We want to build a six-rotor folding delivery drone that carries 50 kg. The buyers are mountain huts and power-line crews who now haul crates up by foot or wait for a helicopter. Their load is the usual 400 x 300 mm crate, up to 200 mm high. They need 8 minutes in the air with a full load and control from 10 km away. If one motor quits, there has to be enough lift left to bring the drone down. Landing pads are 4 m across.

They already own the batteries: 14-cell packs of 51.8 V and 15 Ah, 23 kg for a set of four, each with a keyed plug for two 8 mm poles. The set gives 15 kW steadily, so a full-load hover can't ask for more. Between jobs the drone rides on a pickup, in a space 1.7 m square and 1.1 m high. One person should open it out by hand, without tools. Two people lift it up there, so keep it under 40 kg without batteries. It works outdoors in damp weather.

We expect to sell about 100 a year and want to build one for under 9,000 euros without batteries. We're a small metal and plastics workshop with two fitters. Our moulding press can't make thick solid sections, so bear that in mind. Motors, radios and other electronics can be bought in.

## Design

**What 50 kg means at each rotor**

Cargo is 50 kg and the packs 23 kg. I allow 35 kg for the aircraft, so I size for 108 kg. In hover each rotor lifts 108 x 9.81 / 6 = 176.6 N. For control and gusts I want 320 N at peak, which is 1.8 times that share. The arms are sized for the peak.

If a motor fails, the opposite one is throttled back. The other four give 4 x 320 = 1,280 N against a weight of 1,060 N. Neighbouring rotors spin opposite ways, so those four still balance in torque.

**Rotors between the pad and the pickup**

The motors stand 1,130 mm from the centre, so neighbours are also 1,130 mm apart. Propellers of 1,080 mm leave 50 mm between tip circles and span 3,340 mm. A 4 m pad would allow 1,300 mm propellers, which hover on less power. They would make each arm 220 mm longer, and that length has to go into the folded width or toward the ground. The model has the smaller ones, too small for huts at 2,000 m.

**Which way the arms fold**

Each arm breaks 600 mm from the centre. Folded upward, an outer half 594 mm long would stand above 1.3 m, over the height limit. Folded sideways toward its neighbour, its end would run into the next hinge, whose middle is only 600 mm away. Folded down, it hangs about 100 mm clear of the ground.

Folding down puts the pin under the tube, and thrust then shuts the joint. At the joint the moment is 320 N x 0.53 m = 170 N m. The upper faces press together at most 63 mm above the pin, so the pin pulls at least 2.7 kN. In double shear an 8 mm pin sees 27 MPa. The latch on top carries only the arm's weight and landing shocks. Its hook leans 3 degrees, less than its friction angle, so it draws the joint shut and stays there. An arm that is let fall meets a rubber buffer first and then a solid heel.

**Arm tubes and the hub**

The inner tube is worst loaded at the clamp's outer face, 231 mm from the centre: 320 N x 0.899 m = 288 N m. A 50 x 1.5 mm tube has a section modulus of 2,690 mm3, so the stress is 107 MPa. A 40 mm tube of the same wall would see 171 MPa and bend twice as far.

Carbon tube and sheet would save roughly 4 to 5 kg by my estimate. The 40 kg limit doesn't need that, and the price aim speaks against it, but the 15 kW limit does need it. Tubes, plates and trays are still 6061-T6 aluminium.

At the middle of the root clamp the moment is 306 N m. A single plate 5.5 mm thick and as wide as the clamp would see about 690 MPa in bending. I split it into a 3 mm bottom plate and a 2.5 mm top plate, with 62 mm between them and 64.75 mm between their middles. They share the moment as a couple of 4.7 kN, through four M4 screws each, or 1.2 kN a screw.

**Cargo, packs and legs**

One crate nearly fills a 450 x 300 mm tray, so the packs get a tray of their own above it. Straps hold both loads. Four 25 mm legs splay at 20 degrees, and 18 mm rails tie them and carry the trays. Cross pins lock the rail clamps to the legs, because in flight the cargo hangs on them.

Each lower rail carries 245 N. Over the span between its clamps that gives 28 N m and 76 MPa, or 138 MPa at peak thrust. On a 2 g landing each leg takes 530 N. Its free lever below the lower rail is 60 mm, which gives about 51 MPa. Without the rails the lever to the socket would be 228 mm and the stress nearly four times as high.

**Motors and blades**

I buy stator, magnets and controller, and make the base, bell and shaft. Hover takes 7.2 N m at 2,970 rpm from a motor rated at 8 N m. Peak thrust takes 13 N m of 14 at 4,000 rpm, or 137 A from a 150 A controller. The propeller sits straight on the bell; a gearbox would add mass and wear. Two 6002 bearings carry the shaft, and a circlip under the lower one passes on the thrust.

Each blade pivots at its root, so it stows along the arm and is flung out by the spin. At 0.198 kg, a mean radius of just under 0.2 m and 419 rad/s it pulls 6.9 kN. A 12 mm steel sleeve seated in both bridge plates takes that pull, and the bolt only clamps it. The M6 nuts must be full height.

Bought carbon blades would be stiffer, but twelve per aircraft weigh on the price. I mould them in glass-filled nylon. The root is 18 mm thick, more than our press can mould at once, so a spar a third as thick is moulded first and the skin goes round it.

**Making it at 100 a year**

Plates and trays are routed from sheet. Tubes are sawn and ground only where they enter a closed sleeve. Root clamps, motor mounts and finned lids start as extrusions, which leaves little milling. Hinges are milled from 7075-T6; castings would need tools and still have every bore machined. Their bushes and latch pins are bonded, since a press fit could crack that alloy in the wet. Controller cases and lamp caps are moulded.

**Power through a folding arm**

Hover draws about 300 A, and I size for that. Two copper rings in the hub join four packs to six arms, with screwed sockets and no soldering. Each pack has a 125 A fuse. Arm harnesses run inside the tubes in a loose helix that takes up the slack when the arm is raised. The plug is 13 x 24 mm, 27.3 mm across its corners, and passes the hinge's 28 mm bore. Controllers need opto-isolated throttle inputs, so that motor current can't return through the signal ground.

**Assembly and service**

Legs, skids and trays go on the bottom plate first, then the bus, the inner arms, the side panels and the top plate. The motor's leads are short, so motor and controller are joined on the bench and set on the arm together. Harnesses are plugged in through a hatch under the dome. The top plate comes off without freeing an arm. Blades and their foam holders go on last.

**Check against the brief**

- **50 kg:** met on thrust, 1,920 N against 1,089 N at the 111 kg as drawn. Hover uses 93% of the motors' continuous torque, so this is a short-haul rating. Peak thrust on nearly empty packs is to be tested. It takes 33 kW at the shafts; the packs' short-time limit must be asked of the buyer.
- **Crate:** met; there are 225 mm above the lower tray.
- **15 kW:** missed by 0.6 kW. Six shafts take 13.4 kW, which is about 15 kW with losses, and 15.6 kW with the 3 kg over my allowance. Tubes, plates and trays must be carbon, with their joints worked out anew and insulated, since bare carbon corrodes aluminium in the damp; at 106.5 kg hover then takes 15 x (106.5 / 108)^1.5 = 14.7 kW at sea level. Air at 2,000 m is 18% thinner and makes that 14.7 / 0.82^0.5 = 16.2 kW, so for huts that high the propellers must be larger and the motors stronger; the model below still has the smaller propellers and weaker motors. To be tested.
- **8 minutes:** to be tested; 48 of 60 Ah at 300 A gives 9.6 minutes.
- **One motor out:** thrust is enough at sea level, but each motor then needs about 11 N m and the packs must give 15.6 x 1.5^0.5 = 19 kW, so only for a short descent. At 2,000 m the four give 1,280 x 0.82 = 1,050 N at 4,000 rpm, under the 1,089 N as drawn; the larger propellers must mend this too. Control is to be tested.
- **4 m pad:** met, 3.34 m.
- **Pickup space:** met; folded, it fits a 1.5 m circle and is 0.92 m high.
- **Under 40 kg:** to be weighed. The parts come to 35.6 kg in aluminium and the leads to about 2.4 kg: 6 m of arm harness at 0.23 kg/m, 4 m of pack lead at 0.18 kg/m and 0.3 kg of thinner ones. That makes 38 kg, 3 kg over my allowance; a carbon airframe would bring it to about 33.5 kg.
- **10 km:** the receiver is rated for it; to be tested.
- **Opened by hand:** met; holders, latches and folds need no tool.
- **Damp:** to be tested; the bare copper bus behind the hub's open holes needs a coating.
- **9,000 euros:** not costed. Extrusions and moulded blades serve it; carbon tube and sheet will raise the price.
- **Their packs:** fit not shown; pack size, key and pole spacing (22 mm here) must be known first.
- **Moulding press:** spar and skin are each 6 mm thick at the root; a trial moulding must show them free of voids.
- **Two fitters:** not shown; the hours for 100 a year have to be added up.

Weak spots: the latch hook and its pin holes must be held to 0.02 mm, or the arm has too much play at the motor. The arms have no fuses of their own, so a short in one could burn its harness, or blow all four pack fuses and bring the drone down. Each arm's plus lead needs a fuse at the bus that bears the peak draw and blows before the packs' fuses or their protection boards cut out; its type has to be worked out, and room found in the hub. Neither these fuses nor the carbon parts are in the model below yet, and it can't be released without both. Blade flutter still needs a whirl test.

design.py (build123d, millimetres) builds the pieces and their assembly, and ends with product, the parts list, where each made piece names the folder of its shop programs. Its other words: bodies: what moves as one, the first standing still; joins: how the copies of a body hold; joints: a tree, each at 0 in the pose drawn; stops: copies that meet at the end of a range; springs: their two ends; cables: drawn only; order: each copy with the way it comes from, and how far; show: about six seconds of the product at work; carries: the load of its use; yearly: how many are made in a year; spec: the ratings, loads, sizes and flows of such a product; drives: what moves each axis; tools: tool points with their payload; balances: it walks, flies, swims or balances; tolerances: datums, sizes and fits that matter, by piece. Part 1 of 3:

FILE: design.py
"""Six-rotor folding cargo drone for 50 kg, in its transport pose: arms hanging, blades stowed in foam holders."""

from math import atan2, cos, degrees, hypot, radians, sin, sqrt, tan

from build123d import *


# Blade holders and skid sleeves are firm closed-cell EVA of 100 kg/m3 (1.5 MPa), and go by the plain name foam

# ---- Fits and holes
CLEAR = {3: 3.4, 4: 4.5, 8: 8.4}
PITCH = {3: 0.5, 4: 0.7, 5: 0.8, 8: 1.25}
SLIP, RUN, CLOSE_RUN, PIN_PRESS, PRESS = 0.05, 0.03, 0.02, 0.02, 0.04
BOND = 0.03  # play of a seat for retaining compound
SKIM, SKIM_PAST = 0.2, 1  # drawn tube is ground to size where it enters a closed sleeve, and a little further
CLOCK_HOLE = 4.1  # round a 4 mm pin or screw that sets a tube's angle
LEAD_IN, SLIT, SPOT_D, DRAFT = 0.5, 1.5, 6.5, 0.7
BOLT_SPOT_D, BOLT_SPOT_T = 8, 1  # under the cross bolts' heads
LUG_HALF, LUG_SCREW, LUG_TIP = 4.5, 4.5, 8.5  # pinch lugs: half thickness; screw and tip, beyond the bore

# ---- Undercarriage
SKID_D, SKID_WALL, SKID_LEN = 20, 2.5, 600
FOAM_D, FOAM_LEN, MID_FOAM_LEN, FOAM_GRIP = 50, 150, 76, 1
LEG_D, LEG_WALL, LEG_LEN, LEG_SPLAY, LEG_X, LEG_Y = 25, 1.5, 690, 20, 187, 60
SOCKET_FLOOR, SOCKET_END, SOCKET_PIN, SOCKET_IN, SOCKET_OUT, SOCKET_W = 16, 52, 30, 28, 23, 42
SOCKET_HOLES = [(x, y) for x in (-17, 17) for y in (-15, 15)]
SOCKET_PINCH, SOCKET_TAP, SOCKET_RELIEF_D, SOCKET_RELIEF_T = (37, 46), 7, 9, 3
SOCKET_SAW_D, SOCKET_SAW_X, SOCKET_SAW_Z = 40, 30, 38
TEE_R, TEE_LEN, TEE_WALL = 15.5, 44, 3
RAIL_TEE_FLOOR, RAIL_TEE_NECK, RAIL_TEE_END, RAIL_TEE_SHIFT = 19, 24, 48, 4
SKID_TEE_FLOOR, SKID_TEE_NECK, SKID_TEE_END = 13, 14, 40
TEE_SCREW_BACK, CROSS_PIN_D, CROSS_PIN_LEN = 7, 4, 30
RAIL_D, RAIL_WALLS, RAIL_DEPTHS = 18, (1.5, 2), (280, 545)  # down the leg, from the hub
TRAY_L, TRAY_W, TRAY_T, TRAY_R = 450, 300, 2.5, 25
SADDLE_XS, SADDLE_PITCH, SADDLE_W, SADDLE_T, SADDLE_UNDER, SADDLE_TAP, CLAMP_GAP = (-205, 0, 205), 28, 38, 10, 12, 9, 0.5
SINK_D = 6.72  # for ISO 10642 M3, flush under the load
SLOT_L, SLOT_W, SLOT_XS, SLOT_Y = 28, 4, (22, 95, 168), 38  # for 25 mm webbing
STRAP_W, STRAP_T, STRAP_RISE, STRAP_SAG = 25, 1.5, 52, 40
BRACKET_DEPTHS, BRACKET_H, BRACKET_BAND, BRACKET_R, BRACKET_OUT, BRACKET_T = (160, 342), 62, 10, 15, 46, 10
BRACKET_BACK, BRACKET_HOLES = 22, [(x, z) for x in (-17.5, 19.5, 29) for z in (-26, 26)]
PACK_X, PACK_W, PACK_H, PACK_L, PACK_RIM, PACK_POLE, PACK_PIN_D = 31, 20, 38, 36, 2, 11, 8
PACK_KEY, PACK_RECESS, PACK_WELL = 6, 3, (7, 8, 2)
WHIP_D, WHIP_LEN, WHIP_DEPTH, TIE_W = 12, 150, 90, 4
HARNESS_D, SIGNAL_D, PACK_LEAD_D, THIN_D = 12, 3, 8, 2.5
TIE_DEPTHS, TIED_Y = (80, 225), 16  # where the pack leads are tied to the legs

SKID_Z = FOAM_D / 2
LEG_BORE = LEG_D - SKIM + SLIP
LEG_SEATS = [(LEG_LEN + SOCKET_FLOOR - SOCKET_END - SKIM_PAST, LEG_LEN)]
LEG_RUN = SOCKET_FLOOR + LEG_LEN + SKID_TEE_FLOOR
HUB_Z = SKID_Z + LEG_RUN * cos(radians(LEG_SPLAY))
SKID_X = LEG_X + LEG_RUN * sin(radians(LEG_SPLAY))
RAIL_ZS = [HUB_Z - depth * cos(radians(LEG_SPLAY)) for depth in RAIL_DEPTHS]
RAIL_LENS = [int(2 * (LEG_X + depth * sin(radians(LEG_SPLAY)) - RAIL_TEE_FLOOR)) for depth in RAIL_DEPTHS]
TRAY_ZS = [z + RAIL_D / 2 for z in RAIL_ZS]

# ---- Hub
ARMS = 6
ARM_ANGLES = [360 / ARMS * k for k in range(ARMS)]
BAY_ANGLES = [a + 180 / ARMS for a in ARM_ANGLES]
PACK_ANGLES, FEED_ANGLES = [30, 150, 210, 330], [90, 270]
HUB_R, HUB_FLAT, PLATE_T, TOP_T, HUB_GAP, PLATE_CORNER = 240, 92, 3, 2.5, 62, 4
PANEL_R, PANEL_L, PANEL_T, PANEL_HOLE_D, PANEL_HOLE_PITCH = 226, 160, 1.5, 8, 50
TAB_L, TAB_PITCH, TAB_SLOT_L, TAB_SLOT_W = 24, 80, 25.3, 1.8
TAB_RELIEF = 2.5
CLAMP_RS, CLAMP_YS, CLAMP_W, CLAMP_T, CLAMP_HOLE, CLAMP_TAP = (120, 225), (20, 38), 88, 12, 4.2, 9
CLAMP_BODY_W, CLAMP_RAIL, CLAMP_CORNER = 72, 2.5, 6.5
PINCH_Y, PINCH_SINK_D, PINCH_SEAT, PINCH_TAP, ROOT_PIN_D, ROOT_PIN_LEN = 30, 7.5, 13, 13, 4, 8
STANDOFF_D, STANDOFF_X, STANDOFF_Y, STANDOFF_TAP = 8, 187, 70, 10
HATCH_R, HATCH_CORNER, DECK_R, DECK_CORNER, DECK_T, DECK_SCREW_R = 104, 30, 112, 10, 2, 122  # hexagons, to their flats
DECK_SLOT_Y, DECK_SLOT_L, DECK_SLOT_W = 38, 50, 12
DOME_R, DOME_RISE, DOME_DRAFT, DOME_T, DOME_RIM_R, DOME_FILLET, DOME_SCREW_R, DOME_HOLE = 142, 3, 3, 1.8, 157, 4, 151, 4
GASKET_T, LIMITER_D, LIMITER_T = 3, 6, 2  # the screws squeeze the foam by a third, down to their spacers
PRESS_NUT_HOLE = 4.2
GROMMET_R, GROMMET_HOLE, GROMMET_BORE = 152, 34, 28
FUSE_R, FUSE_CASE, FUSE_SCREW_Y, FUSE_STUD_Y, FUSE_TAP = 92, (22, 54, 22), 20, 15, 7  # under the hub
MAST_AT, MAST_D, MAST_WALL, MAST_LEN, MAST_SEAT = (216, -55), 8, 1.5, 86, 10
FOOT_D, FOOT_H, FOOT_COLLAR, FOOT_STUD, SEAT_D, SEAT_H, SEAT_STEM = 16, 16, 4, 14, 28, 13, 5
FOOT_FLAT = 3.2  # on the stud; it keeps the compass pointing one way
MAST_LEAD_AT, MAST_LEAD_HOLE, MAST_TIE_ZS = (196, -55), 12, (38, 62)  # the hole passes the antenna's plug
PUCK_D, PUCK_H = 64, 17
BUTTON_D, BUTTON_R = 7, 21  # safety button under the antenna
POST_R, POST_H, POST_AF, POST_TAP = 36, 14, 10, 5.5
BUS_D, BUS_BORE, BUS_T, BUS_GAP, BOARD_D, BOARD_T, BOARD_HOLE = 110, 60, 2, 14, 124, 1.6, 4.3
TERMINAL_R, TERMINAL_W, TERMINAL_TAP, FEED_LUG_D, FEED_LUG_T, FEED_FUSE = 49, 10, 5, 8, 1, (20, 12, 9)
PLUG_W, PLUG_H, PLUG_L, PLUG_NOSE, PLUG_POLE = 13, 24, 17, 11, 7  # the plug passes the hinges' bores and the open tube
SENSOR_R, REGULATOR_R, REGULATOR = 106, 100, (40, 26, 14)
PILOT, PILOT_PAD, RECEIVER, RECEIVER_X = (64, 44, 22), 4, (28, 46, 12), -58
PILOT_PORT_X, PILOT_PORT_Y, PILOT_BASE = 25, 12, 13
SIGNAL_R, HEADER_Y, SOUTH_XS, NORTH_XS = 52, 33, (-8, 9), (-14, -2.5, 11)  # sockets on the signal board

CLAMP_L = CLAMP_RS[1] - CLAMP_RS[0] + CLAMP_T
FLOOR_Z = HUB_Z + PLATE_T
ARM_Z = FLOOR_Z + HUB_GAP / 2
ROOF_Z = FLOOR_Z + HUB_GAP
TOP_Z = ROOF_Z + TOP_T
DECK_Z = TOP_Z + DECK_T
BUS_HALF = BUS_GAP / 2 + BUS_T
BUS_Z = FLOOR_Z + POST_H + BUS_HALF
BOARD_Z = BUS_Z + BUS_HALF + POST_H
PUCK_Z = TOP_Z + FOOT_H + MAST_LEN + SEAT_H - 2 * MAST_SEAT

# ---- Arms: x runs outward from the fold's joint face, z up from the tube's axis
TUBE_D, TUBE_WALL, TUBE_START, FOLD_R = 50, 1.5, 110, 600
RELIEF_X, RELIEF_T, RELIEF_GRIP, RELIEF_SIGNAL_Z = 111, 6, 1, 12
HANGS, HANG_STOP, HEEL_STOP = (104, 102, 102, 102, 102, 104), 105, 112  # how far each arm hangs; where its buffer meets, and where its heel does
STOWS, HOLDER_TWISTS = (-3, 0, -2, 0, -4, 0), (-8, 0, -6, 0, -8, 0)
SLEEVE_R, SLEEVE_FLAT, SLEEVE_LEN, SLEEVE_SIDE, FLANGE_T, CABLE_BORE = 28, 27.5, 65, 28.5, 7.5, 28
SLEEVE_LUG, SLEEVE_PINCH, SLEEVE_SCREW, FLANGE_CUT, CABLE_EDGE = 14, 58, 40, 12, 1
FLANGE_TOP = SLEEVE_SIDE - FLANGE_CUT
SLEEVE_SAW_D, SLEEVE_SAW_X, SLEEVE_SAW_Y = 50, 48, 45
PIN_DROP, PIN_D, KNUCKLE_R, KNUCKLE_HALF, KNUCKLE_FLAT = 35.5, 8, 7.5, 17, 2
LAND_LEN, HEEL_R, HEEL_TIP, GUSSET_LEN, GUSSET_FILLET = 28, 27, 5, 22, 6
BUFFER_R, BUFFER_W, BUFFER_L, BUFFER_T, BUFFER_SUNK = 18, 10, 28, 6, 4.5  # 90 Shore A
BUSH_D, BUSH_LEN, BUSH_RIM_D, BUSH_RIM_T, PIN_TAP, END_PLAY = 10, 12, 14, 1, 7.2, 0.1
SEAL_BORE, SEAL_CORD, SEAL_GROOVE_W, SEAL_GROOVE_T, SEAL_GROOVE_D = 32, 2, 2.7, 1.5, 32.6  # sponge, squeezed by a quarter, and stretched 2% to stay in its groove
EAR_IN, EAR_OUT, EAR_R, EAR_LEN, LATCH_Z, LATCH_X, CATCH_X, LATCH_PIN_D = 5.5, 12, 6, 18, 33.5, -9, 11, 4
LATCH_W, LATCH_TAIL, LATCH_NOSE, LATCH_TOP, LATCH_BACK, LATCH_LIFT = 10, -31, 33, 51, 43, 16
HOOK_DEPTH, HOOK_PLAY, HOOK_DRAW, NOSE_TOOTH = 3.5, 0.03, 3, 4
LATCH_BAND = 0.02  # plus or minus, from the latch's pivot to its hook and from each joint face to its ears' hole
SPRING_X, SPRING_D, SPRING_WIRE, SPRING_SEAT_Z, SPRING_TOP_Z, SPRING_FREE = -19.5, 5, 0.7, 26.7, 40.7, 17.5
HOLDER_XS, HOLDER_T, HOLDER_W, HOLDER_TOP, HOLDER_MOUTH = (190, 170, 125, 250, 150, 172), 18, 150, 129, 38
HOLDER_HOOK, HOLDER_HOOK_W, HOLDER_R, HOLDER_NOTCH, HOLDER_GRIP = 62, 104, 14, 7, 2
WINDOW_W, WINDOW_H, WINDOW_Z = 122, 44, 94
FLIPPED_HOLDERS = (3,)

# ---- Speed controller, on top of the outer tube
ESC_X, ESC_L, ESC_W, ESC_UNDER, ESC_TOP, ESC_WALL = 385, 106, 56, 16, 46, 2.5
ESC_LID_HOLES = [(x, y) for x in (-49, 49) for y in (-24, 24)]
ESC_CLAMP_HOLES = [(x, y) for x in (-25, 25) for y in (-32, 32)]
ESC_EAR_R, ESC_EAR_T, ESC_BOSS_R, PILOT_HOLE, PILOT_DEPTH = 4.5, 8, 4, 2.1, 10
ESC_SLOT_X, ESC_SLOT_L, ESC_SLOT_W, DUCT_L, DUCT_W, DUCT_TOP = -22, 44, 20, 32, 26, 40
LEAD_PITCH, LEAD_D, LEAD_WAY_H, EDGE_SHIELD = 6.2, 6, 6.2, 2
LID_T, FIN_H, FIN_T, FIN_PITCH, FINS = 2.5, 7, 1.6, 4.6, 9
BAND_L, BAND_WALL, BAND_LUG_T, BAND_WINDOW_L, BAND_WINDOW_H = 62, 2, 8, 36, 20
ESC_BOARD = (84, 44, 7)
PHASE_X, PHASE_DROP, PHASE_PLUG, PHASE_NOSE, LAMP_PORT_X, LAMP_PORT = 22, 12, (14, 19, 8), 10, -3, (5, 8, 5)

# ---- Motor and propeller: z up from the tube's axis
ROTOR_X, MOUNT_L, MOUNT_R, MOUNT_SIDE, MOUNT_TOP, MOUNT_DECK_T, MOUNT_DECK_W = 530, 110, 28, 27.5, 30, 5, 80
KEEL_W, KEEL_Z, KEEL_SLIT, MOUNT_PINCH_Z, MOUNT_PINCH_XS, MOUNT_BOLT_X = 16, -44, 2, -36, (-32, 0, 32), 45
MOUNT_WINDOW_XS, MOUNT_WINDOW_W, MOUNT_WINDOW_H, MOUNT_DECK_L = (-30, 22), 13, 28, 54
MOUNT_AIR_W = 24
CAP_T, CAP_SPIGOT, CAP_WALL, LAMP_D, LAMP_T = 9, 18, 2.2, 34, 5
BASE_D, BASE_T, BASE_SCREW_R, BASE_SLOT_W, BASE_SLOT_RS, BASE_SLOT_STEP, LEAD_SLOT_W = 102, 6, 40, 5, (30, 45), 15, 20
BASE_SCREW_ANGLES, BASE_RIM_W, BASE_RIM_H = (60, 120, 240, 300), 1.5, 2.5  # the rim's inside stands clear of the stator's end turns
NECK_D, NECK_STEP_D, NECK_LIP_D, NECK_LIP_T = 40, 46, 27, 2
SHAFT_D, BEARING_D, BEARING_W, INNER_RING_D, BEARING_Z, SPACER_L = 15, 32, 9, 20.4, 36.5, 9  # 6002 bearings
CLIP_GROOVE_D, CLIP_GROOVE_W, CLIP_T = 33.7, 1.3, 1.2  # DIN 472, 32 mm
SHAFT_GROOVE_D, SHAFT_GROOVE_W, SHAFT_CLIP_T, SHAFT_CLIP_B, SHAFT_END = 14.3, 1.1, 1, 2.2, 2  # DIN 471, 15 mm
SHAFT_BORE, SHAFT_BORE_L = 8, 46
SHIM_D, SHIM_T, SHAFT_SEAT_D = 21, 0.5, 16  # DIN 988; the shim is chosen to take up the end play
STATOR_D, STATOR_H, STATOR_Z, SLOTS, MAGNETS, AIR_GAP = 100, 22, 41, 36, 42, 0.5
BELL_D, RING_ID, RING_Z, RING_TOP, BELL_ID, BELL_SPIGOT, BELL_TOP, BELL_EDGE = 110, 106, 39, 66, 102, 3, 75, 2
VENTS, VENT_Z, VENT_H, VENT_SAW_D, VENT_SAW_R = 12, 67.5, 4, 25, 61
SEAT_Z, PROP_SEAT_D, PROP_SCREW_R, SPIGOT_D, SPIGOT_H = 85, 44, 15.5, 20, 3
PIVOT_R, BRIDGE_END_R, BRIDGE_MID_R, BRIDGE_WAIST, LOWER_T, UPPER_T, BRIDGE_EYE = 40, 15, 20, 26, 6, 5, 12
ROOT_R, ROOT_T, BLADE_WASHER_D, BLADE_WASHER_T = 19, 18, 24, 1
BLADE_SLEEVE_D, BLADE_SLEEVE_SUNK, BLADE_BOLT_HOLE, BLADE_PLAY, WAVE_D, WAVE_H = 12, 3, 6.2, 0.2, 22, 1
WAVE_T, WAVE_PRESS = 0.5, 0.2
BLADE_TOE, BLADE_LAND = 3, 0.8
BLADE_PAD_D, SPAR_PAD_D, GATE_STUB = 6, 4, 0.12  # the gates are trimmed on these pads
SPAR_SHARE, SPAR_NOSE = 1 / 3, 0.04  # the spar's share of the blade's thickness; the share of the chord ahead of it
SPAR_EDGE, SPAR_RIM = 3.6, 2  # how thick the blade is where the spar ends; the skin round its eye
PIP_D, PIP_ROWS = 3, (2, 5, 8, 10)
BLADE_ROWS = [  # station, chord, thickness, pitch angle, share of the thickness above the chord
    (6, 32, 15, 0, 0.5), (20, 35, 15, 0, 0.5), (38, 41, 14, 8, 0.55), (60, 55, 12, 17, 0.6), (85, 71, 10.2, 21, 0.7),
    (115, 82, 9, 20, 0.8), (150, 85, 8.2, 17, 0.85), (195, 77, 7.4, 14, 0.85), (245, 66, 6.6, 11.5, 0.8), (300, 56, 5.8, 9.5, 0.8),
    (355, 47, 4.8, 8, 0.75), (405, 38, 3.8, 7, 0.7), (455, 30, 2.8, 6.5, 0.7), (500, 21, 1.8, 6, 0.7)]

SPAR_ROWS = [row for row in BLADE_ROWS if row[2] > SPAR_EDGE + 1]
TUBE_BORE = TUBE_D - SKIM + SLIP
INNER_TUBE_LEN = FOLD_R - FLANGE_T - TUBE_START
OUTER_TUBE_END = ROTOR_X + MOUNT_L / 2
INNER_SEATS = [(FOLD_R - SLEEVE_LEN - SKIM_PAST - TUBE_START, INNER_TUBE_LEN)]
OUTER_SEATS = [(FLANGE_T, SLEEVE_LEN + SKIM_PAST), (OUTER_TUBE_END - MOUNT_L - SKIM_PAST, OUTER_TUBE_END)]
UPPER_BEARING_Z = BEARING_Z + BEARING_W + SPACER_L
BELL_UNDER = UPPER_BEARING_Z + BEARING_W + SPACER_L
SHAFT_CLIP_Z = BEARING_Z - SHIM_T - SHAFT_CLIP_T
LEAD_Z = MOUNT_TOP + LEAD_WAY_H / 2
BRIDGE_GAP = WAVE_H + ROOT_T + 2 * BLADE_WASHER_T
BLADE_Z = SEAT_Z + LOWER_T + WAVE_H + BLADE_WASHER_T + ROOT_T / 2
UPPER_Z = SEAT_Z + LOWER_T + BRIDGE_GAP
FORK_IN = KNUCKLE_HALF + BUSH_RIM_T + END_PLAY
PIN_RISE = PIN_DROP - SLEEVE_FLAT
HOOK_X = CATCH_X + LATCH_PIN_D / 2 + HOOK_PLAY

ON = (Align.CENTER, Align.CENTER, Align.MIN)
UNDER = (Align.CENTER, Align.CENTER, Align.MAX)
X, Y, Z = Vector(1, 0, 0), Vector(0, 1, 0), Vector(0, 0, 1)


# ---- Patterns
def turned(x, y, angle):
    return x * cos(radians(angle)) - y * sin(radians(angle)), x * sin(radians(angle)) + y * cos(radians(angle))


def ring_of(radius, angles):
    return [turned(radius, 0, a) for a in angles]


def at_height(points, z):
    return [(x, y, z) for x, y in points]


CLAMP_HOLES = [turned(r, s * y, a) for a in ARM_ANGLES for r, y in zip(CLAMP_RS, CLAMP_YS) for s in (-1, 1)]
STANDOFF_HOLES = [turned(STANDOFF_X, s * STANDOFF_Y, a) for a in ARM_ANGLES for s in (-1, 1)]
LEG_HOLES = [(sx * LEG_X + x, y0 + y) for y0 in (-LEG_Y, LEG_Y) for sx in (-1, 1) for x, y in SOCKET_HOLES]
DOME_HOLES = ring_of(DOME_SCREW_R, BAY_ANGLES)
DECK_HOLES = ring_of(DECK_SCREW_R, BAY_ANGLES)
POST_HOLES = ring_of(POST_R, range(45, 360, 90))
TERMINAL_HOLES, FEED_HOLES = ring_of(TERMINAL_R, ARM_ANGLES + PACK_ANGLES), ring_of(TERMINAL_R, FEED_ANGLES)
GROMMET_HOLES = ring_of(GROMMET_R, PACK_ANGLES)
FUSE_HOLES = [turned(FUSE_R, s * FUSE_SCREW_Y, a) for a in PACK_ANGLES for s in (-1, 1)]
SADDLE_HOLES = [(x, y + s * SADDLE_PITCH / 2) for y in (-LEG_Y, LEG_Y) for x in SADDLE_XS for s in (-1, 1)]
TAB_SLOTS = [turned(PANEL_R, s * TAB_PITCH / 2, a) for a in BAY_ANGLES for s in (-1, 1)]
STRAP_SLOTS = [(sx * x, sy * SLOT_Y) for sx in (-1, 1) for sy in (-1, 1) for x in SLOT_XS]
BASE_HOLES = ring_of(BASE_SCREW_R, BASE_SCREW_ANGLES)
PROP_HOLES = ring_of(PROP_SCREW_R, range(45, 360, 90))
PIVOT_HOLES = [(0, PIVOT_R), (0, -PIVOT_R)]
BASE_SLOT_ANGLES = [a for a in range(0, 360, BASE_SLOT_STEP) if a not in BASE_SCREW_ANGLES and abs(a - 180) > BASE_SLOT_STEP]


# ---- Features of the part that is being built
def drill(d, depth, mouths, along=-Z):
    with Locations(*[Plane(m, z_dir=along) for m in mouths]):
        Cylinder(d / 2, depth, align=ON, mode=Mode.SUBTRACT)


def tap(d, depth, mouths, along=-Z):
    """A blind thread, with the tap drill three pitches deeper."""
    drill(d, depth, mouths, along)
    drill(d - PITCH[d], depth + 3 * PITCH[d], mouths, along)


def lead_in(d, mouths, along=-Z, size=LEAD_IN):
    with Locations(*[Plane(m, z_dir=along) for m in mouths]):
        Cone(d / 2 + size, d / 2 - size, 2 * size, align=ON, mode=Mode.SUBTRACT)


def block(xs, ys, zs, mode=Mode.ADD):
    with Locations((min(xs), min(ys), min(zs))):
        Box(abs(xs[1] - xs[0]), abs(ys[1] - ys[0]), abs(zs[1] - zs[0]), align=Align.MIN, mode=mode)


def skim(d, seats, plane=Plane.XY):
    """Grinds a tube's seats, which lie along the plane's normal."""
    for start, end in seats:
        with BuildSketch(plane.offset(start)) as ring:
            Circle(d)
            Circle((d - SKIM) / 2, mode=Mode.SUBTRACT)
        extrude(ring.sketch, end - start, mode=Mode.SUBTRACT)


def pinch_hole(at, along):
    """M3 across a slit at that point: a spot face and clearance in the near lug, thread in the far one."""
    head = Vector(at) - along * LUG_HALF
    drill(SPOT_D, 30, [head], -along)
    drill(CLEAR[3], LUG_HALF, [head], along)
    drill(3, 30, [at], along)


# ---- Sketches
def tangent_point(r, x, y, side=1):
    """Where a line from (x, y) touches the circle r, on its anticlockwise side or (-1) on the other."""
    far = hypot(x, y)
    return turned(r * r / far, side * r * sqrt(1 - (r / far) ** 2), degrees(atan2(y, x)))


def lugged_ring(r, bore, sides=(1, -1)):
    """A clamp's section: a circle that runs out into pinch lugs along x."""
    tip = bore / 2 + LUG_TIP
    x, y = tangent_point(r, tip, LUG_HALF)
    with BuildSketch() as section:
        Circle(r)
        for s in sides:
            Polygon(*[(0, 0), (s * x, -y), (s * tip, -LUG_HALF), (s * tip, LUG_HALF), (s * x, y)][::s], align=None)
    return section.sketch


def hub_outline():
    with BuildSketch() as outline:
        Polygon(*[turned(HUB_R, s * HUB_FLAT / 2, a) for a in ARM_ANGLES for s in (-1, 1)], align=None)
        fillet(outline.vertices(), PLATE_CORNER)
        with PolarLocations(PANEL_R, ARMS, BAY_ANGLES[0]), GridLocations(0, TAB_PITCH, 1, 2):
            SlotOverall(TAB_SLOT_L, TAB_SLOT_W, rotation=90, mode=Mode.SUBTRACT)
    return outline.sketch


def hexagon(r, corner):
    """Its flats face the arms."""
    with BuildSketch() as outline:
        RegularPolygon(r, ARMS, major_radius=False, rotation=BAY_ANGLES[0])
        fillet(outline.vertices(), corner)
    return outline.sketch


def mast_hole():
    with BuildSketch() as hole:
        Circle(CLEAR[8] / 2 - 0.1)
        with Locations((FOOT_FLAT + 0.1, 0)):
            Rectangle(MAST_D, MAST_D, align=(Align.MIN, Align.CENTER), mode=Mode.SUBTRACT)
        fillet(hole.vertices().group_by(Axis.X)[-1], 1)
    return hole.sketch


def sleeve_pad(half, s):
    """A flat on top of a hinge's sleeve or (-1) under it, with flanks that run out into the round."""
    y, z = tangent_point(SLEEVE_R, -half, SLEEVE_FLAT)
    with BuildSketch() as section:
        Polygon(*[(-y, s * z), (half, s * SLEEVE_FLAT), (-half, s * SLEEVE_FLAT), (y, s * z)][::s], align=None)
    return section.sketch


def bridge_outline():
    with BuildSketch() as outline:
        Rectangle(BRIDGE_WAIST, 2 * PIVOT_R)
        Circle(BRIDGE_MID_R)
        with Locations(*PIVOT_HOLES):
            Circle(BRIDGE_END_R)
        fillet([v for v in outline.vertices() if abs(abs(v.X) - BRIDGE_WAIST / 2) < 0.01], 7)
    return outline.sketch


def revolved(*points):
    """A turned piece from its half section, (diameter, z) round the outline."""
    with BuildPart() as piece:
        with BuildSketch(Plane.XZ):
            Polygon(*[(d / 2, z) for d, z in points], align=None)
        revolve(axis=Axis.Z)
    return piece.part


def tube(d, wall, length):
    with BuildPart() as piece:
        Cylinder(d / 2, length, align=ON)
        Cylinder(d / 2 - wall, length, align=ON, mode=Mode.SUBTRACT)
    return piece.part


# ---- Hub
def make_top_plate():
    """A hand reaches all plugs, fuses and strain reliefs through its hatch; it comes off without freeing the arms."""
    with BuildPart() as plate:
        extrude(hub_outline(), TOP_T)
        extrude(hexagon(HATCH_R, HATCH_CORNER), TOP_T, mode=Mode.SUBTRACT)
        drill(CLAMP_HOLE, TOP_T, at_height(CLAMP_HOLES, TOP_T))
        drill(CLEAR[4], TOP_T, at_height(STANDOFF_HOLES, TOP_T))
        drill(PRESS_NUT_HOLE, TOP_T, at_height(DOME_HOLES + DECK_HOLES, TOP_T))
        extrude(Pos(*MAST_AT) * mast_hole(), TOP_T, mode=Mode.SUBTRACT)
        drill(MAST_LEAD_HOLE, TOP_T, [(*MAST_LEAD_AT, TOP_T)])
    return plate.part


def make_bottom_plate():
    with BuildPart() as plate:
        extrude(hub_outline(), PLATE_T)
        drill(CLAMP_HOLE, PLATE_T, at_height(CLAMP_HOLES, PLATE_T))
        drill(CLEAR[4], PLATE_T, at_height(STANDOFF_HOLES + LEG_HOLES + POST_HOLES + FUSE_HOLES, PLATE_T))
        drill(GROMMET_HOLE, PLATE_T, at_height(GROMMET_HOLES, PLATE_T))
    return plate.part


def make_side_panel():
    with BuildPart() as panel:
        with BuildSketch():
            Rectangle(PANEL_L, HUB_GAP)
            with GridLocations(TAB_PITCH, 0, 2, 1):
                Rectangle(TAB_L, HUB_GAP + 2 * TOP_T)
            with GridLocations(TAB_PITCH, HUB_GAP, 2, 2), GridLocations(TAB_L + TAB_RELIEF, 0, 2, 1):
                Circle(TAB_RELIEF / 2, mode=Mode.SUBTRACT)
            with GridLocations(PANEL_HOLE_PITCH, 0, 3, 1):
                Circle(PANEL_HOLE_D / 2, mode=Mode.SUBTRACT)
        extrude(amount=PANEL_T)
    return panel.part


def make_deck():
    with BuildPart() as deck:
        with BuildSketch():
            add(hexagon(DECK_R, DECK_CORNER))
            with GridLocations(0, 2 * DECK_SLOT_Y, 1, 2):
                SlotOverall(DECK_SLOT_L, DECK_SLOT_W, mode=Mode.SUBTRACT)
        extrude(amount=DECK_T)
        drill(CLEAR[3], DECK_T, at_height(DECK_HOLES, DECK_T))
    return deck.part


CLAMP_XS = [s * (CLAMP_L - CLAMP_T) / 2 for s in (-1, 1)]
CLAMP_TAPS = [(x, s * y, HUB_GAP / 2) for x, y in zip(CLAMP_XS, CLAMP_YS) for s in (-1, 1)]
PINCH_HEADS = [(x, PINCH_Y, PINCH_SEAT) for x in CLAMP_XS]
PINCH_TAPS = [(x, -PINCH_Y, CLAMP_GAP) for x in CLAMP_XS]


def clamp_section():
    with BuildSketch() as section:
        with Locations((0, CLAMP_GAP)):
            Rectangle(CLAMP_W, HUB_GAP / 2 - CLAMP_GAP, align=(Align.CENTER, Align.MIN))
        Circle(TUBE_D / 2, mode=Mode.SUBTRACT)
    return section.sketch


def make_root_clamp():
    """Half of a split clamp: two tube seats tied by rails, so that neither rocks. Two screws from each half draw the pair onto the tube,
    a dowel in each sets its angle and depth, and close-fitting screws pass the arm's moment to the plates in shear."""
    with BuildPart() as clamp:
        extrude(Plane.YZ * clamp_section(), CLAMP_L / 2, both=True)
        with BuildSketch():
            RectangleRounded(CLAMP_L - 2 * CLAMP_T, CLAMP_BODY_W - 2 * CLAMP_RAIL, CLAMP_CORNER)
            with Locations((-CLAMP_L / 2, 0)), GridLocations(0, CLAMP_BODY_W + CLAMP_W, 1, 2):  # only the outer seat keeps the full width
                RectangleRounded(2 * (CLAMP_L - CLAMP_T), CLAMP_W, CLAMP_CORNER)
        extrude(amount=HUB_GAP / 2, mode=Mode.SUBTRACT)
        tap(4, CLAMP_TAP, CLAMP_TAPS)
        drill(PINCH_SINK_D, HUB_GAP / 2, PINCH_HEADS, Z)
        drill(CLAMP_HOLE, PINCH_SEAT, PINCH_HEADS)
        tap(4, PINCH_TAP, PINCH_TAPS, Z)
        drill(ROOT_PIN_D - PIN_PRESS, ROOT_PIN_LEN, [(CLAMP_XS[0], 0, HUB_GAP / 2)])
    return clamp.part


def make_standoff():
    with BuildPart() as post:
        Cylinder(STANDOFF_D / 2, HUB_GAP, align=ON)
        chamfer(post.edges().filter_by(GeomType.CIRCLE), LEAD_IN)
        tap(4, STANDOFF_TAP, [(0, 0, HUB_GAP)])
        tap(4, STANDOFF_TAP, [(0, 0, 0)], Z)
    return post.part


def dome_section(wall):
    """Half the section under the dome's inner face (wall 0) or outer face, down to a base below the flange."""
    r, lean = DOME_R - DOME_T + wall, radians(DOME_DRAFT)
    side = (r * cos(lean), DOME_RISE + DOME_FILLET + r * sin(lean))
    foot = (side[0] + (side[1] - wall) * tan(lean), wall)
    top = DOME_RISE + DOME_FILLET + r
    with BuildSketch(Plane.XZ) as section:
        with BuildLine():
            RadiusArc((0, top), side, r)
            Polyline(side, foot, (DOME_RIM_R + 30, wall), (DOME_RIM_R + 30, -10), (0, -10), (0, top))
        make_face()
        fillet(section.vertices().sort_by_distance((*foot, 0))[0], DOME_FILLET - wall)
    return section.sketch


def make_dome():
    with BuildPart() as dome:
        revolve(dome_section(DOME_T), Axis.Z)
        revolve(dome_section(0), Axis.Z, mode=Mode.SUBTRACT)
        Cylinder(DOME_RIM_R, 2 * DOME_R, align=ON, mode=Mode.INTERSECT)
        drill(DOME_HOLE, DOME_T, at_height(DOME_HOLES, DOME_T))
    return dome.part


def make_dome_gasket():
    with BuildPart() as gasket:
        add(tube(2 * DOME_RIM_R, DOME_RIM_R - DOME_R, GASKET_T))
        drill(LIMITER_D, GASKET_T, at_height(DOME_HOLES, GASKET_T))
    return gasket.part


def make_mast_foot():
    with BuildPart() as foot:
        add(revolved((0, -FOOT_STUD), (7, -FOOT_STUD), (8, LEAD_IN - FOOT_STUD), (8, 0), (FOOT_D, 0), (FOOT_D, FOOT_COLLAR), (MAST_D + 3, FOOT_H), (0, FOOT_H)))
        block((FOOT_FLAT, FOOT_D), (-FOOT_D, FOOT_D), (-FOOT_STUD, 0), Mode.SUBTRACT)
        drill(MAST_D + SLIP, MAST_SEAT, [(0, 0, FOOT_H)])
    return foot.part


def make_mast():
    return tube(MAST_D, MAST_WALL, MAST_LEN)


def make_antenna_seat():
    with BuildPart() as seat:
        add(revolved((0, 0), (MAST_D + 3, 0), (MAST_D + 3, SEAT_STEM), (SEAT_D, SEAT_H - 2), (SEAT_D, SEAT_H), (0, SEAT_H)))
        drill(MAST_D + SLIP, MAST_SEAT, [(0, 0, 0)], Z)
    return seat.part


def make_bus_plate():
    """Sockets and feeds are screwed on; nothing is soldered to it."""
    with BuildPart() as plate:
        add(tube(BUS_D, (BUS_D - BUS_BORE) / 2, BUS_T))
        drill(CLEAR[4], BUS_T, at_height(POST_HOLES + TERMINAL_HOLES + FEED_HOLES, BUS_T))
    return plate.part


def make_signal_board():
    with BuildPart() as board:
        Cylinder(BOARD_D / 2, BOARD_T, align=ON)
        drill(BOARD_HOLE, BOARD_T, at_height(POST_HOLES, BOARD_T))
    return board.part


# ---- Arms
INNER_TUBE_PINS = [r - TUBE_START for r in (CLAMP_RS[0], FOLD_R - SLEEVE_SCREW)]


def make_inner_tube():
    """Along z from the hub end; its x is upright in the arm. The root's dowels stand where the tube is least bent, in one plane with the hinge's screws."""
    with BuildPart() as arm:
        add(tube(TUBE_D, TUBE_WALL, INNER_TUBE_LEN))
        skim(TUBE_D, INNER_SEATS)
        drill(CLOCK_HOLE, TUBE_D, [(TUBE_D / 2, 0, z) for z in INNER_TUBE_PINS], -X)
    return arm.part


def make_strain_relief():
    """A slit rubber disc, wrapped round the plugged leads and pushed into the inner tube's mouth through the hatch.
    The tube squeezes it onto both leads, so that folding doesn't pull at their plugs."""
    with BuildPart() as disc:
        with BuildSketch():
            Circle((TUBE_D + RELIEF_GRIP) / 2 - TUBE_WALL)
            for z, d, align in ((BUS_Z - ARM_Z, HARNESS_D, Align.MAX), (RELIEF_SIGNAL_Z, SIGNAL_D, Align.MIN)):
                with Locations((0, z)):
                    Circle(d / 2, mode=Mode.SUBTRACT)
                    Rectangle(SLIT, TUBE_D, align=(Align.CENTER, align), mode=Mode.SUBTRACT)
        extrude(amount=RELIEF_T)
    return disc.part


def make_outer_tube():
    """Along x from the joint face. The harness slot on top is wider than the plastic case's, which shields its edge."""
    with BuildPart() as arm:
        with BuildSketch(Plane.YZ.offset(FLANGE_T)):
            Circle(TUBE_D / 2)
            Circle(TUBE_D / 2 - TUBE_WALL, mode=Mode.SUBTRACT)
        extrude(amount=OUTER_TUBE_END - FLANGE_T)
        skim(TUBE_D, OUTER_SEATS, Plane.YZ)
        drill(CLOCK_HOLE, TUBE_D, [(SLEEVE_SCREW, 0, TUBE_D / 2)])
        drill(CLOCK_HOLE, TUBE_D, [(ROTOR_X + MOUNT_BOLT_X, TUBE_D / 2, 0)], -Y)
        with BuildSketch(), Locations((ESC_X + ESC_SLOT_X, 0)):
            SlotOverall(ESC_SLOT_L + 2 * EDGE_SHIELD, ESC_SLOT_W + 2 * EDGE_SHIELD)
        extrude(amount=TUBE_D, mode=Mode.SUBTRACT)
    return arm.part


def hinge_sleeve(s, ear_x):
    """What both hinge halves share; s = 1 reaches outward from the joint face, -1 inward."""
    with BuildPart() as half:
        extrude(Plane.YZ * lugged_ring(SLEEVE_R, TUBE_D), SLEEVE_LEN, dir=X * s)
        block((0, s * SLEEVE_LEN), (-40, 40), (-SLEEVE_FLAT, SLEEVE_FLAT), Mode.INTERSECT)
        with BuildSketch() as plan:  # the lugs stand out at the open end only
            for side in (-1, 1):
                with Locations((s * (SLEEVE_LEN - SLEEVE_LUG - 40), side * (SLEEVE_SIDE + 20))):
                    RectangleRounded(80, 40, 6.5)
        extrude(amount=SLEEVE_R, both=True, mode=Mode.SUBTRACT)
        with BuildSketch(Plane.YZ) as flange:
            Rectangle(2 * SLEEVE_SIDE, 2 * SLEEVE_FLAT)
            chamfer(flange.vertices().group_by(Axis.Y)[-1], FLANGE_CUT)
        extrude(amount=s * FLANGE_T)
        with BuildSketch(Plane.XZ):  # latch ears
            with Locations((ear_x, LATCH_Z)):
                Circle(EAR_R)
            with Locations((ear_x, LATCH_Z)):
                Rectangle(2 * EAR_R, LATCH_Z - SLEEVE_FLAT, align=(Align.CENTER, Align.MAX))
        extrude(amount=EAR_OUT, both=True)
        extrude(Plane.YZ * sleeve_pad(FLANGE_TOP, 1), EAR_LEN, dir=X * s)  # the pad that they stand on
        if s > 0:  # the heel's foot
            extrude(Plane.YZ * sleeve_pad(KNUCKLE_HALF + 0.6, -1), LAND_LEN, dir=X)
        else:  # the land that the heel meets, which also carries the fork
            block((-LAND_LEN, 0), (-SLEEVE_SIDE, SLEEVE_SIDE), (-SLEEVE_FLAT, 0))
        block((-30, 30), (-EAR_IN, EAR_IN), (SLEEVE_FLAT, LATCH_TOP), Mode.SUBTRACT)
        drill(LATCH_PIN_D + BOND, 2 * EAR_OUT, [(ear_x, EAR_OUT, LATCH_Z)], -Y)
        drill(TUBE_BORE, SLEEVE_LEN - FLANGE_T, [(s * SLEEVE_LEN, 0, 0)], X * -s)
        lead_in(TUBE_BORE, [(s * SLEEVE_LEN, 0, 0)], X * -s)
        drill(CABLE_BORE, FLANGE_T, [(0, 0, 0)], X * s)
        lead_in(CABLE_BORE, [(0, 0, 0)], X * s, CABLE_EDGE)
        lead_in(CABLE_BORE, [(s * FLANGE_T, 0, 0)], X * -s, CABLE_EDGE)
        drill(4, 2 * SLEEVE_FLAT, [(s * SLEEVE_SCREW, 0, SLEEVE_FLAT)])  # two short screws pin the tube and leave its bore to the harness
        for side in (-1, 1):
            pinch_hole((s * SLEEVE_PINCH, side * (TUBE_D / 2 + LUG_SCREW), 0), -Z)
        with BuildSketch():  # the slitting saw's run-out
            for side in (-1, 1):
                with Locations((s * (SLEEVE_SAW_X + SLEEVE_SAW_D / 2), side * SLEEVE_SAW_Y)):
                    SlotCenterToCenter(SLEEVE_SAW_D, SLEEVE_SAW_D)
        extrude(amount=SLIT / 2, both=True, mode=Mode.SUBTRACT)
    return half.part


def make_inner_hinge():
    with BuildPart() as half:
        add(hinge_sleeve(-1, LATCH_X))
        with BuildSketch(Plane.XZ):  # fork
            with Locations((0, -PIN_DROP)):
                Circle(KNUCKLE_R)
                Polygon((0, 0), (0, PIN_RISE), (-LAND_LEN, PIN_RISE), tangent_point(KNUCKLE_R, -LAND_LEN, PIN_RISE), align=None)
                Polygon((0, 0), tangent_point(KNUCKLE_R, KNUCKLE_FLAT, KNUCKLE_R, -1), (KNUCKLE_FLAT, KNUCKLE_R), (0, KNUCKLE_R), align=None)
        extrude(amount=SLEEVE_SIDE, both=True)
        block((-LAND_LEN, KNUCKLE_R), (-FORK_IN, FORK_IN), (-PIN_DROP - KNUCKLE_R, -SLEEVE_FLAT), Mode.SUBTRACT)
        drill(PIN_D, 2 * SLEEVE_SIDE, [(0, SLEEVE_SIDE, -PIN_DROP)], -Y)
        with BuildSketch(Plane.YZ):  # O-ring groove
            Circle(SEAL_GROOVE_D / 2 + SEAL_GROOVE_W)
            Circle(SEAL_GROOVE_D / 2, mode=Mode.SUBTRACT)
        extrude(amount=-SEAL_GROOVE_T, mode=Mode.SUBTRACT)
        drill(SPRING_D + 1, 10, [(SPRING_X, 0, SPRING_SEAT_Z)], Z)
    return half.part


def heel_point(r, under=0):
    """On the heel's face or so far under it, r along it from the fold pin; (x, z) about that pin."""
    return turned(-r, PIN_RISE - under, HEEL_STOP)


BUFFER_SEAT = Pos(0, 0, -PIN_DROP) * Rot(0, -HEEL_STOP, 0) * Pos(-BUFFER_R, 0, PIN_RISE - BUFFER_SUNK)


def make_fold_buffer():
    with BuildPart() as buffer:
        with BuildSketch():
            SlotOverall(BUFFER_L, BUFFER_W, rotation=90)
        extrude(amount=BUFFER_T)
    return buffer.part


def make_outer_hinge():
    """At the end of the fold a rubber buffer in its heel meets the inner half's land; an arm that is let fall squeezes it, and comes down on the heel."""
    with BuildPart() as half:
        add(hinge_sleeve(1, CATCH_X))
        with BuildSketch(Plane.XZ) as side:  # knuckle and heel
            with Locations((0, -PIN_DROP)):
                Circle(KNUCKLE_R)
                Polygon((0, PIN_RISE + 1), (0, KNUCKLE_R), (-KNUCKLE_FLAT, KNUCKLE_R), tangent_point(KNUCKLE_R, -KNUCKLE_FLAT, KNUCKLE_R), tangent_point(KNUCKLE_R, *heel_point(BUFFER_R / 2), -1),
                        heel_point(BUFFER_R / 2), heel_point(HEEL_R), heel_point(HEEL_R, HEEL_TIP), (GUSSET_LEN, PIN_RISE), (LAND_LEN, PIN_RISE), (LAND_LEN, PIN_RISE + 1), align=None)
            fillet(side.vertices().sort_by_distance((GUSSET_LEN, -SLEEVE_FLAT, 0))[0], GUSSET_FILLET)
        extrude(amount=KNUCKLE_HALF, both=True)
        drill(BUSH_D, 2 * KNUCKLE_HALF, [(0, KNUCKLE_HALF, -PIN_DROP)], -Y)
        add(BUFFER_SEAT * make_fold_buffer(), mode=Mode.SUBTRACT)
    return half.part


def make_fold_pin():
    """Solid in both shear planes."""
    length = 2 * (SLEEVE_SIDE + END_PLAY)
    with BuildPart() as pin:
        Cylinder((PIN_D - CLOSE_RUN) / 2, length)
        chamfer(pin.edges().filter_by(GeomType.CIRCLE), 0.3)
        tap(5, PIN_TAP, [(0, 0, length / 2)])
        tap(5, PIN_TAP, [(0, 0, -length / 2)], Z)
    return pin.part


def make_fold_bush():
    """Bonded, as the latch pins are: a press fit would leave the 7075 under a stress that cracks it in the wet."""
    d, bore = BUSH_D - BOND, PIN_D + RUN
    return revolved((bore, -BUSH_LEN), (d - 0.6, -BUSH_LEN), (d, 0.3 - BUSH_LEN), (d, 0), (BUSH_RIM_D, 0), (BUSH_RIM_D, BUSH_RIM_T), (bore, BUSH_RIM_T))


def make_latch():
    """A sprung hook, drawn where it lies on the inner half. Its foot rests on the flange; its tail limits the lift.
    The hook's face leans by less than its angle of friction, so that it draws the joint shut and stays there."""
    hook, draw = HOOK_X, tan(radians(HOOK_DRAW))
    tail = LATCH_Z + (SLEEVE_FLAT - LATCH_Z - (LATCH_TAIL - LATCH_X) * sin(radians(LATCH_LIFT))) / cos(radians(LATCH_LIFT))
    throat, barb, belly = LATCH_Z + 4, LATCH_Z - HOOK_DEPTH, LATCH_Z - 5
    notch = (LATCH_NOSE - NOSE_TOOTH - 1.5, throat - 2)
    with BuildPart() as latch:
        with BuildSketch(Plane.XZ) as side:
            with BuildLine():
                Polyline((LATCH_TAIL, LATCH_BACK), (LATCH_TAIL, tail), (LATCH_X - 3, belly), (LATCH_X + 3, belly), (-4, SLEEVE_FLAT), (-0.5, SLEEVE_FLAT),
                         (4, throat), (hook - (throat - LATCH_Z) * draw, throat), (hook + HOOK_DEPTH * draw, barb), (hook + 2, barb), notch,
                         (LATCH_NOSE - NOSE_TOOTH, barb + 1), (LATCH_NOSE, barb + 1), (LATCH_NOSE, LATCH_TOP), (LATCH_NOSE - 12, LATCH_TOP), (CATCH_X - 2, LATCH_BACK + 1), (LATCH_TAIL, LATCH_BACK))
            make_face()
            for corner, r in (((LATCH_NOSE, LATCH_TOP), 6), ((LATCH_NOSE - 12, LATCH_TOP), 12), ((CATCH_X - 2, LATCH_BACK + 1), 20), ((LATCH_TAIL, LATCH_BACK), 2),
                              ((hook, throat), 2.2), ((4, throat), 2.2), (notch, 2.2), ((LATCH_NOSE, barb + 1), 1.5), ((LATCH_X + 3, belly), 2.2)):
                fillet(side.vertices().sort_by_distance((*corner, 0))[0], r)
        extrude(amount=LATCH_W / 2, both=True)
        drill(LATCH_PIN_D + RUN, LATCH_W, [(LATCH_X, LATCH_W / 2, LATCH_Z)], -Y)
        drill(SPRING_D + 1, 20, [(SPRING_X, 0, SPRING_TOP_Z)])
    return latch.part


def make_latch_spring():
    return tube(SPRING_D, SPRING_WIRE, SPRING_TOP_Z - SPRING_SEAT_Z)


def make_blade_holder():
    """Flat: y points from the tube to the blades, and the mouth opens to -x."""
    seat = (TUBE_D - HOLDER_GRIP) / 2
    with BuildPart() as holder:
        with BuildSketch() as outline:
            Polygon((-HOLDER_W / 2, HOLDER_TOP), (-HOLDER_W / 2, HOLDER_MOUTH / 2), (0, HOLDER_MOUTH / 2), (0, -HOLDER_MOUTH / 2), (-HOLDER_HOOK_W / 2, -HOLDER_MOUTH / 2 - 6),
                    (-HOLDER_HOOK_W / 2, -HOLDER_HOOK), (HOLDER_HOOK_W / 2, -HOLDER_HOOK), (HOLDER_HOOK_W / 2, 0), (HOLDER_W / 2, HOLDER_MOUTH / 2), (HOLDER_W / 2, HOLDER_TOP), align=None)
            fillet([v for v in outline.vertices() if abs(v.X) > seat], HOLDER_R)
            Circle(seat, mode=Mode.SUBTRACT)
            with Locations(*ring_of(seat + 2, (-90, -30, 30, 90))):
                Circle(HOLDER_NOTCH / 2, mode=Mode.SUBTRACT)
            with Locations((0, WINDOW_Z)):
                RectangleRounded(WINDOW_W, WINDOW_H, 5, mode=Mode.SUBTRACT)
        extrude(amount=HOLDER_T)
    return holder.part


# ---- Speed controller
def duct_way():
    """The way of the three phase leads: a channel, open toward the tube, out through the end wall."""
    start = ESC_L / 2 - ESC_WALL - 1
    with BuildPart() as way:
        with BuildSketch(Plane.XY.offset(ESC_UNDER)), Locations((start, 0)):
            Rectangle(DUCT_L + 10, DUCT_W - 2 * ESC_WALL, align=(Align.MIN, Align.CENTER))
        extrude(amount=DUCT_TOP - ESC_WALL - ESC_UNDER, taper=DRAFT)
    return way.part


def boss_cores():
    with BuildPart() as cores:
        with BuildSketch(Plane.XY.offset(ESC_UNDER)), Locations(*ESC_LID_HOLES):
            Circle(ESC_BOSS_R / 2)
        extrude(amount=ESC_TOP - PILOT_DEPTH - ESC_UNDER - 1.5, taper=DRAFT)
    return cores.part

def make_controller_case():
    """A tub whose floor follows the tube."""
    with BuildPart() as hollow:
        with BuildSketch(Plane.XY.offset(ESC_UNDER + ESC_WALL)) as room:
            Rectangle(ESC_L - 2 * ESC_WALL, ESC_W - 2 * ESC_WALL)
            with GridLocations(ESC_L - 2 * ESC_BOSS_R, ESC_W - 2 * ESC_BOSS_R, 2, 2):  # corner bosses
                Rectangle(2 * ESC_BOSS_R, 2 * ESC_BOSS_R, mode=Mode.SUBTRACT)
            fillet(room.vertices(), 1.5)
        extrude(amount=ESC_TOP, taper=-DRAFT)
        fillet(hollow.faces().sort_by(Axis.Z)[0].edges(), 1)
        drill(TUBE_D + 2 * ESC_WALL, ESC_L, [(-ESC_L / 2, 0, 0)], X)
    with BuildPart() as case:
        with BuildSketch(Plane.XY.offset(ESC_UNDER)):
            RectangleRounded(ESC_L, ESC_W, 4)
        extrude(amount=ESC_TOP - ESC_UNDER, taper=DRAFT)
        with BuildSketch(Plane.XY.offset(ESC_UNDER)), GridLocations(2 * abs(ESC_CLAMP_HOLES[0][0]), 0, 2, 1):  # ears
            SlotCenterToCenter(2 * abs(ESC_CLAMP_HOLES[0][1]), 2 * ESC_EAR_R, rotation=90)
        extrude(amount=ESC_EAR_T, taper=DRAFT)
        with BuildSketch(Plane.XY.offset(ESC_UNDER)), Locations((ESC_L / 2, 0)):  # duct
            Rectangle(2 * DUCT_L, DUCT_W)
        extrude(amount=DUCT_TOP - ESC_UNDER, taper=DRAFT)
        for room in (hollow.part, duct_way(), boss_cores()):
            add(room, mode=Mode.SUBTRACT)
        drill(TUBE_D, 2 * ESC_L, [(-ESC_L / 2, 0, 0)], X)
        with BuildSketch(), Locations((ESC_SLOT_X, 0)):
            SlotOverall(ESC_SLOT_L, ESC_SLOT_W)
        extrude(amount=ESC_TOP, taper=-DRAFT, mode=Mode.SUBTRACT)
        for d, depth, places, top in ((PILOT_HOLE, PILOT_DEPTH, ESC_LID_HOLES, ESC_TOP), (CLEAR[3], ESC_EAR_T, ESC_CLAMP_HOLES, ESC_UNDER + ESC_EAR_T)):
            with BuildSketch(Plane.XY.offset(top - depth)), Locations(*places):
                Circle(d / 2)
            extrude(amount=depth, taper=-DRAFT, mode=Mode.SUBTRACT)
    return case.part


def lid_section():
    with BuildSketch() as section:
        Rectangle(ESC_W, LID_T, align=(Align.CENTER, Align.MIN))
        with GridLocations(FIN_PITCH, 0, FINS, 1):
            Rectangle(FIN_T, LID_T + FIN_H, align=(Align.CENTER, Align.MIN))
        fillet(section.vertices().group_by(Axis.Y)[-1], 0.6)
    return section.sketch


def make_controller_lid():
    with BuildPart() as lid:
        extrude(Plane.YZ * lid_section(), ESC_L / 2, both=True)
        drill(CLEAR[3], LID_T, at_height(ESC_LID_HOLES, LID_T))
    return lid.part


def band_section():
    top, out = ESC_UNDER - 1, abs(ESC_CLAMP_HOLES[0][1]) + ESC_EAR_R
    with BuildSketch() as section:
        Circle(TUBE_D / 2 + BAND_WALL)
        Rectangle(TUBE_D + 2 * BAND_WALL, top, align=(Align.CENTER, Align.MIN))
        with Locations((0, top)):
            Rectangle(2 * out, BAND_LUG_T, align=(Align.CENTER, Align.MAX))
            Rectangle(2 * out, TUBE_D, align=(Align.CENTER, Align.MIN), mode=Mode.SUBTRACT)
        Circle(TUBE_D / 2, mode=Mode.SUBTRACT)
        Rectangle(TUBE_D, TUBE_D, align=(Align.CENTER, Align.MIN), mode=Mode.SUBTRACT)
    return section.sketch


def make_controller_clamp():
    with BuildPart() as band:
        extrude(Plane.YZ * band_section(), BAND_L / 2, both=True)
        with BuildSketch(Plane.XZ), Locations((0, -BAND_WINDOW_H / 2 + 2)):
            SlotOverall(BAND_WINDOW_L, BAND_WINDOW_H)
        extrude(amount=TUBE_D, both=True, mode=Mode.SUBTRACT)
        drill(3, BAND_LUG_T, at_height(ESC_CLAMP_HOLES, ESC_UNDER - 1))
    return band.part


# ---- Motor
def mount_section(bore=TUBE_BORE):
    with BuildSketch() as section:
        Circle(MOUNT_R)
        Rectangle(2 * MOUNT_SIDE, 4 * MOUNT_R, mode=Mode.INTERSECT)
        with Locations((0, MOUNT_TOP)):
            Rectangle(MOUNT_DECK_W, MOUNT_DECK_T, align=(Align.CENTER, Align.MAX))
            Rectangle(0.7 * TUBE_D, MOUNT_TOP / 2, align=(Align.CENTER, Align.MAX))
        with Locations((0, KEEL_Z)):
            Rectangle(KEEL_W, -KEEL_Z, align=(Align.CENTER, Align.MIN))
        fillet(section.vertices().group_by(Axis.Y)[0], 3)
        Circle(bore / 2, mode=Mode.SUBTRACT)
    return section.sketch


def make_motor_mount():
    with BuildPart() as mount:
        extrude(Plane.YZ * mount_section(), MOUNT_L / 2, both=True)
        block((-MOUNT_L / 2, MOUNT_L / 2), (-KEEL_SLIT / 2, KEEL_SLIT / 2), (KEEL_Z, 0), Mode.SUBTRACT)
        with BuildSketch(Plane.XY.offset(MOUNT_TOP - MOUNT_DECK_T)):  # the deck is cut back to four ears
            with GridLocations(MOUNT_DECK_L + MOUNT_L, 0.7 * TUBE_D + MOUNT_DECK_W, 2, 2):
                RectangleRounded(MOUNT_L, MOUNT_DECK_W, 12)
            with GridLocations(0, 2 * MOUNT_R + MOUNT_DECK_W, 1, 2):  # air reaches the motor's slots between them
                RectangleRounded(MOUNT_AIR_W, MOUNT_DECK_W, 10)
        extrude(amount=MOUNT_DECK_T, mode=Mode.SUBTRACT)
        with BuildSketch(Plane.XZ), Locations(*[(x, 0) for x in MOUNT_WINDOW_XS]):
            SlotOverall(MOUNT_WINDOW_H, MOUNT_WINDOW_W, rotation=90)
        extrude(amount=MOUNT_R, both=True, mode=Mode.SUBTRACT)
        drill(CLEAR[4], MOUNT_DECK_T, at_height(BASE_HOLES, MOUNT_TOP))
        drill(CLOCK_HOLE, 2 * MOUNT_SIDE, [(MOUNT_BOLT_X, MOUNT_SIDE, 0)], -Y)
        drill(BOLT_SPOT_D, BOLT_SPOT_T, [(MOUNT_BOLT_X, -MOUNT_SIDE, 0)], Y)
        drill(CLEAR[4], KEEL_W / 2, [(x, -KEEL_W / 2, MOUNT_PINCH_Z) for x in MOUNT_PINCH_XS], Y)
        drill(4, KEEL_W / 2, [(x, 0, MOUNT_PINCH_Z) for x in MOUNT_PINCH_XS], Y)
    return mount.part


def cap_moulding():
    """A shell over the mount's end, with a spigot into the tube."""
    spigot, lens = TUBE_D - 2 * TUBE_WALL - 0.2, CAP_T - CAP_WALL
    with BuildPart() as cap:
        for wall, depth, mode in ((0, CAP_T, Mode.ADD), (CAP_WALL, lens, Mode.SUBTRACT)):
            with BuildSketch(Plane.YZ):
                Circle(MOUNT_SIDE - wall)
                with Locations((0, KEEL_Z + wall)):
                    RectangleRounded(2 * (KEEL_W - wall), -KEEL_Z, 10 - wall, align=(Align.CENTER, Align.MIN))
            extrude(amount=depth, taper=DRAFT, mode=mode)
        chamfer(cap.faces().sort_by(Axis.X)[-1].edges(), 1)
        with BuildSketch(Plane.YZ.offset(lens)):
            Circle(spigot / 2)
        extrude(amount=-lens - CAP_SPIGOT, taper=DRAFT)
        chamfer(cap.faces().sort_by(Axis.X)[0].edges(), 0.8)
        with BuildSketch(Plane.YZ.offset(lens)):
            Circle(spigot / 2 - CAP_WALL)
        extrude(amount=-lens - CAP_SPIGOT, taper=-DRAFT, mode=Mode.SUBTRACT)
        fillet([e for e in cap.edges().filter_by_position(Axis.X, lens - 0.01, lens + 0.01) if e.is_closed], 0.8)
    return cap.part


def make_lamp_cap():
    """Translucent; it closes the tube's end, and the mount's cross bolt passes through its spigot."""
    with BuildPart() as cap:
        add(cap_moulding())
        drill(CLEAR[4], TUBE_D, [(MOUNT_BOLT_X - MOUNT_L / 2, TUBE_D / 2, 0)], -Y)
    return cap.part


def make_motor_base():
    """Plate and bearing tube in one. Thrust pulls the upper bearing against the lip. The rim bridges the phase leads and holds them down, away from the rotor."""
    plate, lip = MOUNT_TOP + BASE_T, UPPER_BEARING_Z + BEARING_W
    top, groove = lip + NECK_LIP_T, BEARING_Z - CLIP_GROOVE_W
    with BuildPart() as base:
        add(revolved((BEARING_D + 1, MOUNT_TOP), (BASE_D - 1, MOUNT_TOP), (BASE_D, MOUNT_TOP + LEAD_IN), (BASE_D, plate + BASE_RIM_H),
                     (BASE_D - 2 * BASE_RIM_W, plate + BASE_RIM_H), (BASE_D - 2 * BASE_RIM_W, plate), (NECK_STEP_D, plate), (NECK_STEP_D, STATOR_Z),
                     (NECK_D, STATOR_Z), (NECK_D, top - LEAD_IN), (NECK_D - 1, top), (NECK_LIP_D, top), (NECK_LIP_D, lip), (BEARING_D, lip), (BEARING_D, BEARING_Z),
                     (CLIP_GROOVE_D, BEARING_Z), (CLIP_GROOVE_D, groove), (BEARING_D, groove), (BEARING_D, MOUNT_TOP + LEAD_IN)))
        with BuildSketch(Plane.XY.offset(MOUNT_TOP)):  # cooling slots, and the way in for the phase leads
            for a in BASE_SLOT_ANGLES:
                with Locations(turned(sum(BASE_SLOT_RS) / 2, 0, a)):
                    SlotCenterToCenter(BASE_SLOT_RS[1] - BASE_SLOT_RS[0], BASE_SLOT_W, rotation=a)
            with Locations((-BASE_D / 2, 0)):
                RectangleRounded(2 * (BASE_D / 2 - BASE_SLOT_RS[0]), LEAD_SLOT_W, 4)
        extrude(amount=LEAD_WAY_H, mode=Mode.SUBTRACT)
        drill(4, BASE_T, at_height(BASE_HOLES, plate))
    return base.part


def make_motor_bell():
    seat = RING_TOP - BELL_SPIGOT
    with BuildPart() as bell:
        add(revolved((SHAFT_SEAT_D, BELL_UNDER), (BELL_ID, BELL_UNDER), (BELL_ID, seat), (RING_ID - SLIP - 1, seat), (RING_ID - SLIP, seat + LEAD_IN), (RING_ID - SLIP, RING_TOP),
                     (BELL_D, RING_TOP), (BELL_D, BELL_TOP - BELL_EDGE), (BELL_D - 2 * BELL_EDGE, BELL_TOP), (PROP_SEAT_D, BELL_TOP), (PROP_SEAT_D, SEAT_Z - LEAD_IN),
                     (PROP_SEAT_D - 1, SEAT_Z), (SHAFT_SEAT_D + 2 * LEAD_IN, SEAT_Z), (SHAFT_SEAT_D, SEAT_Z - LEAD_IN)))
        with BuildSketch(Plane.XY.offset(VENT_Z)), PolarLocations(VENT_SAW_R, VENTS):  # the rim throws cooling air out
            Circle(VENT_SAW_D / 2)
        extrude(amount=VENT_H, mode=Mode.SUBTRACT)
        drill(4, SEAT_Z - BELL_UNDER, at_height(PROP_HOLES, SEAT_Z))
    return bell.part
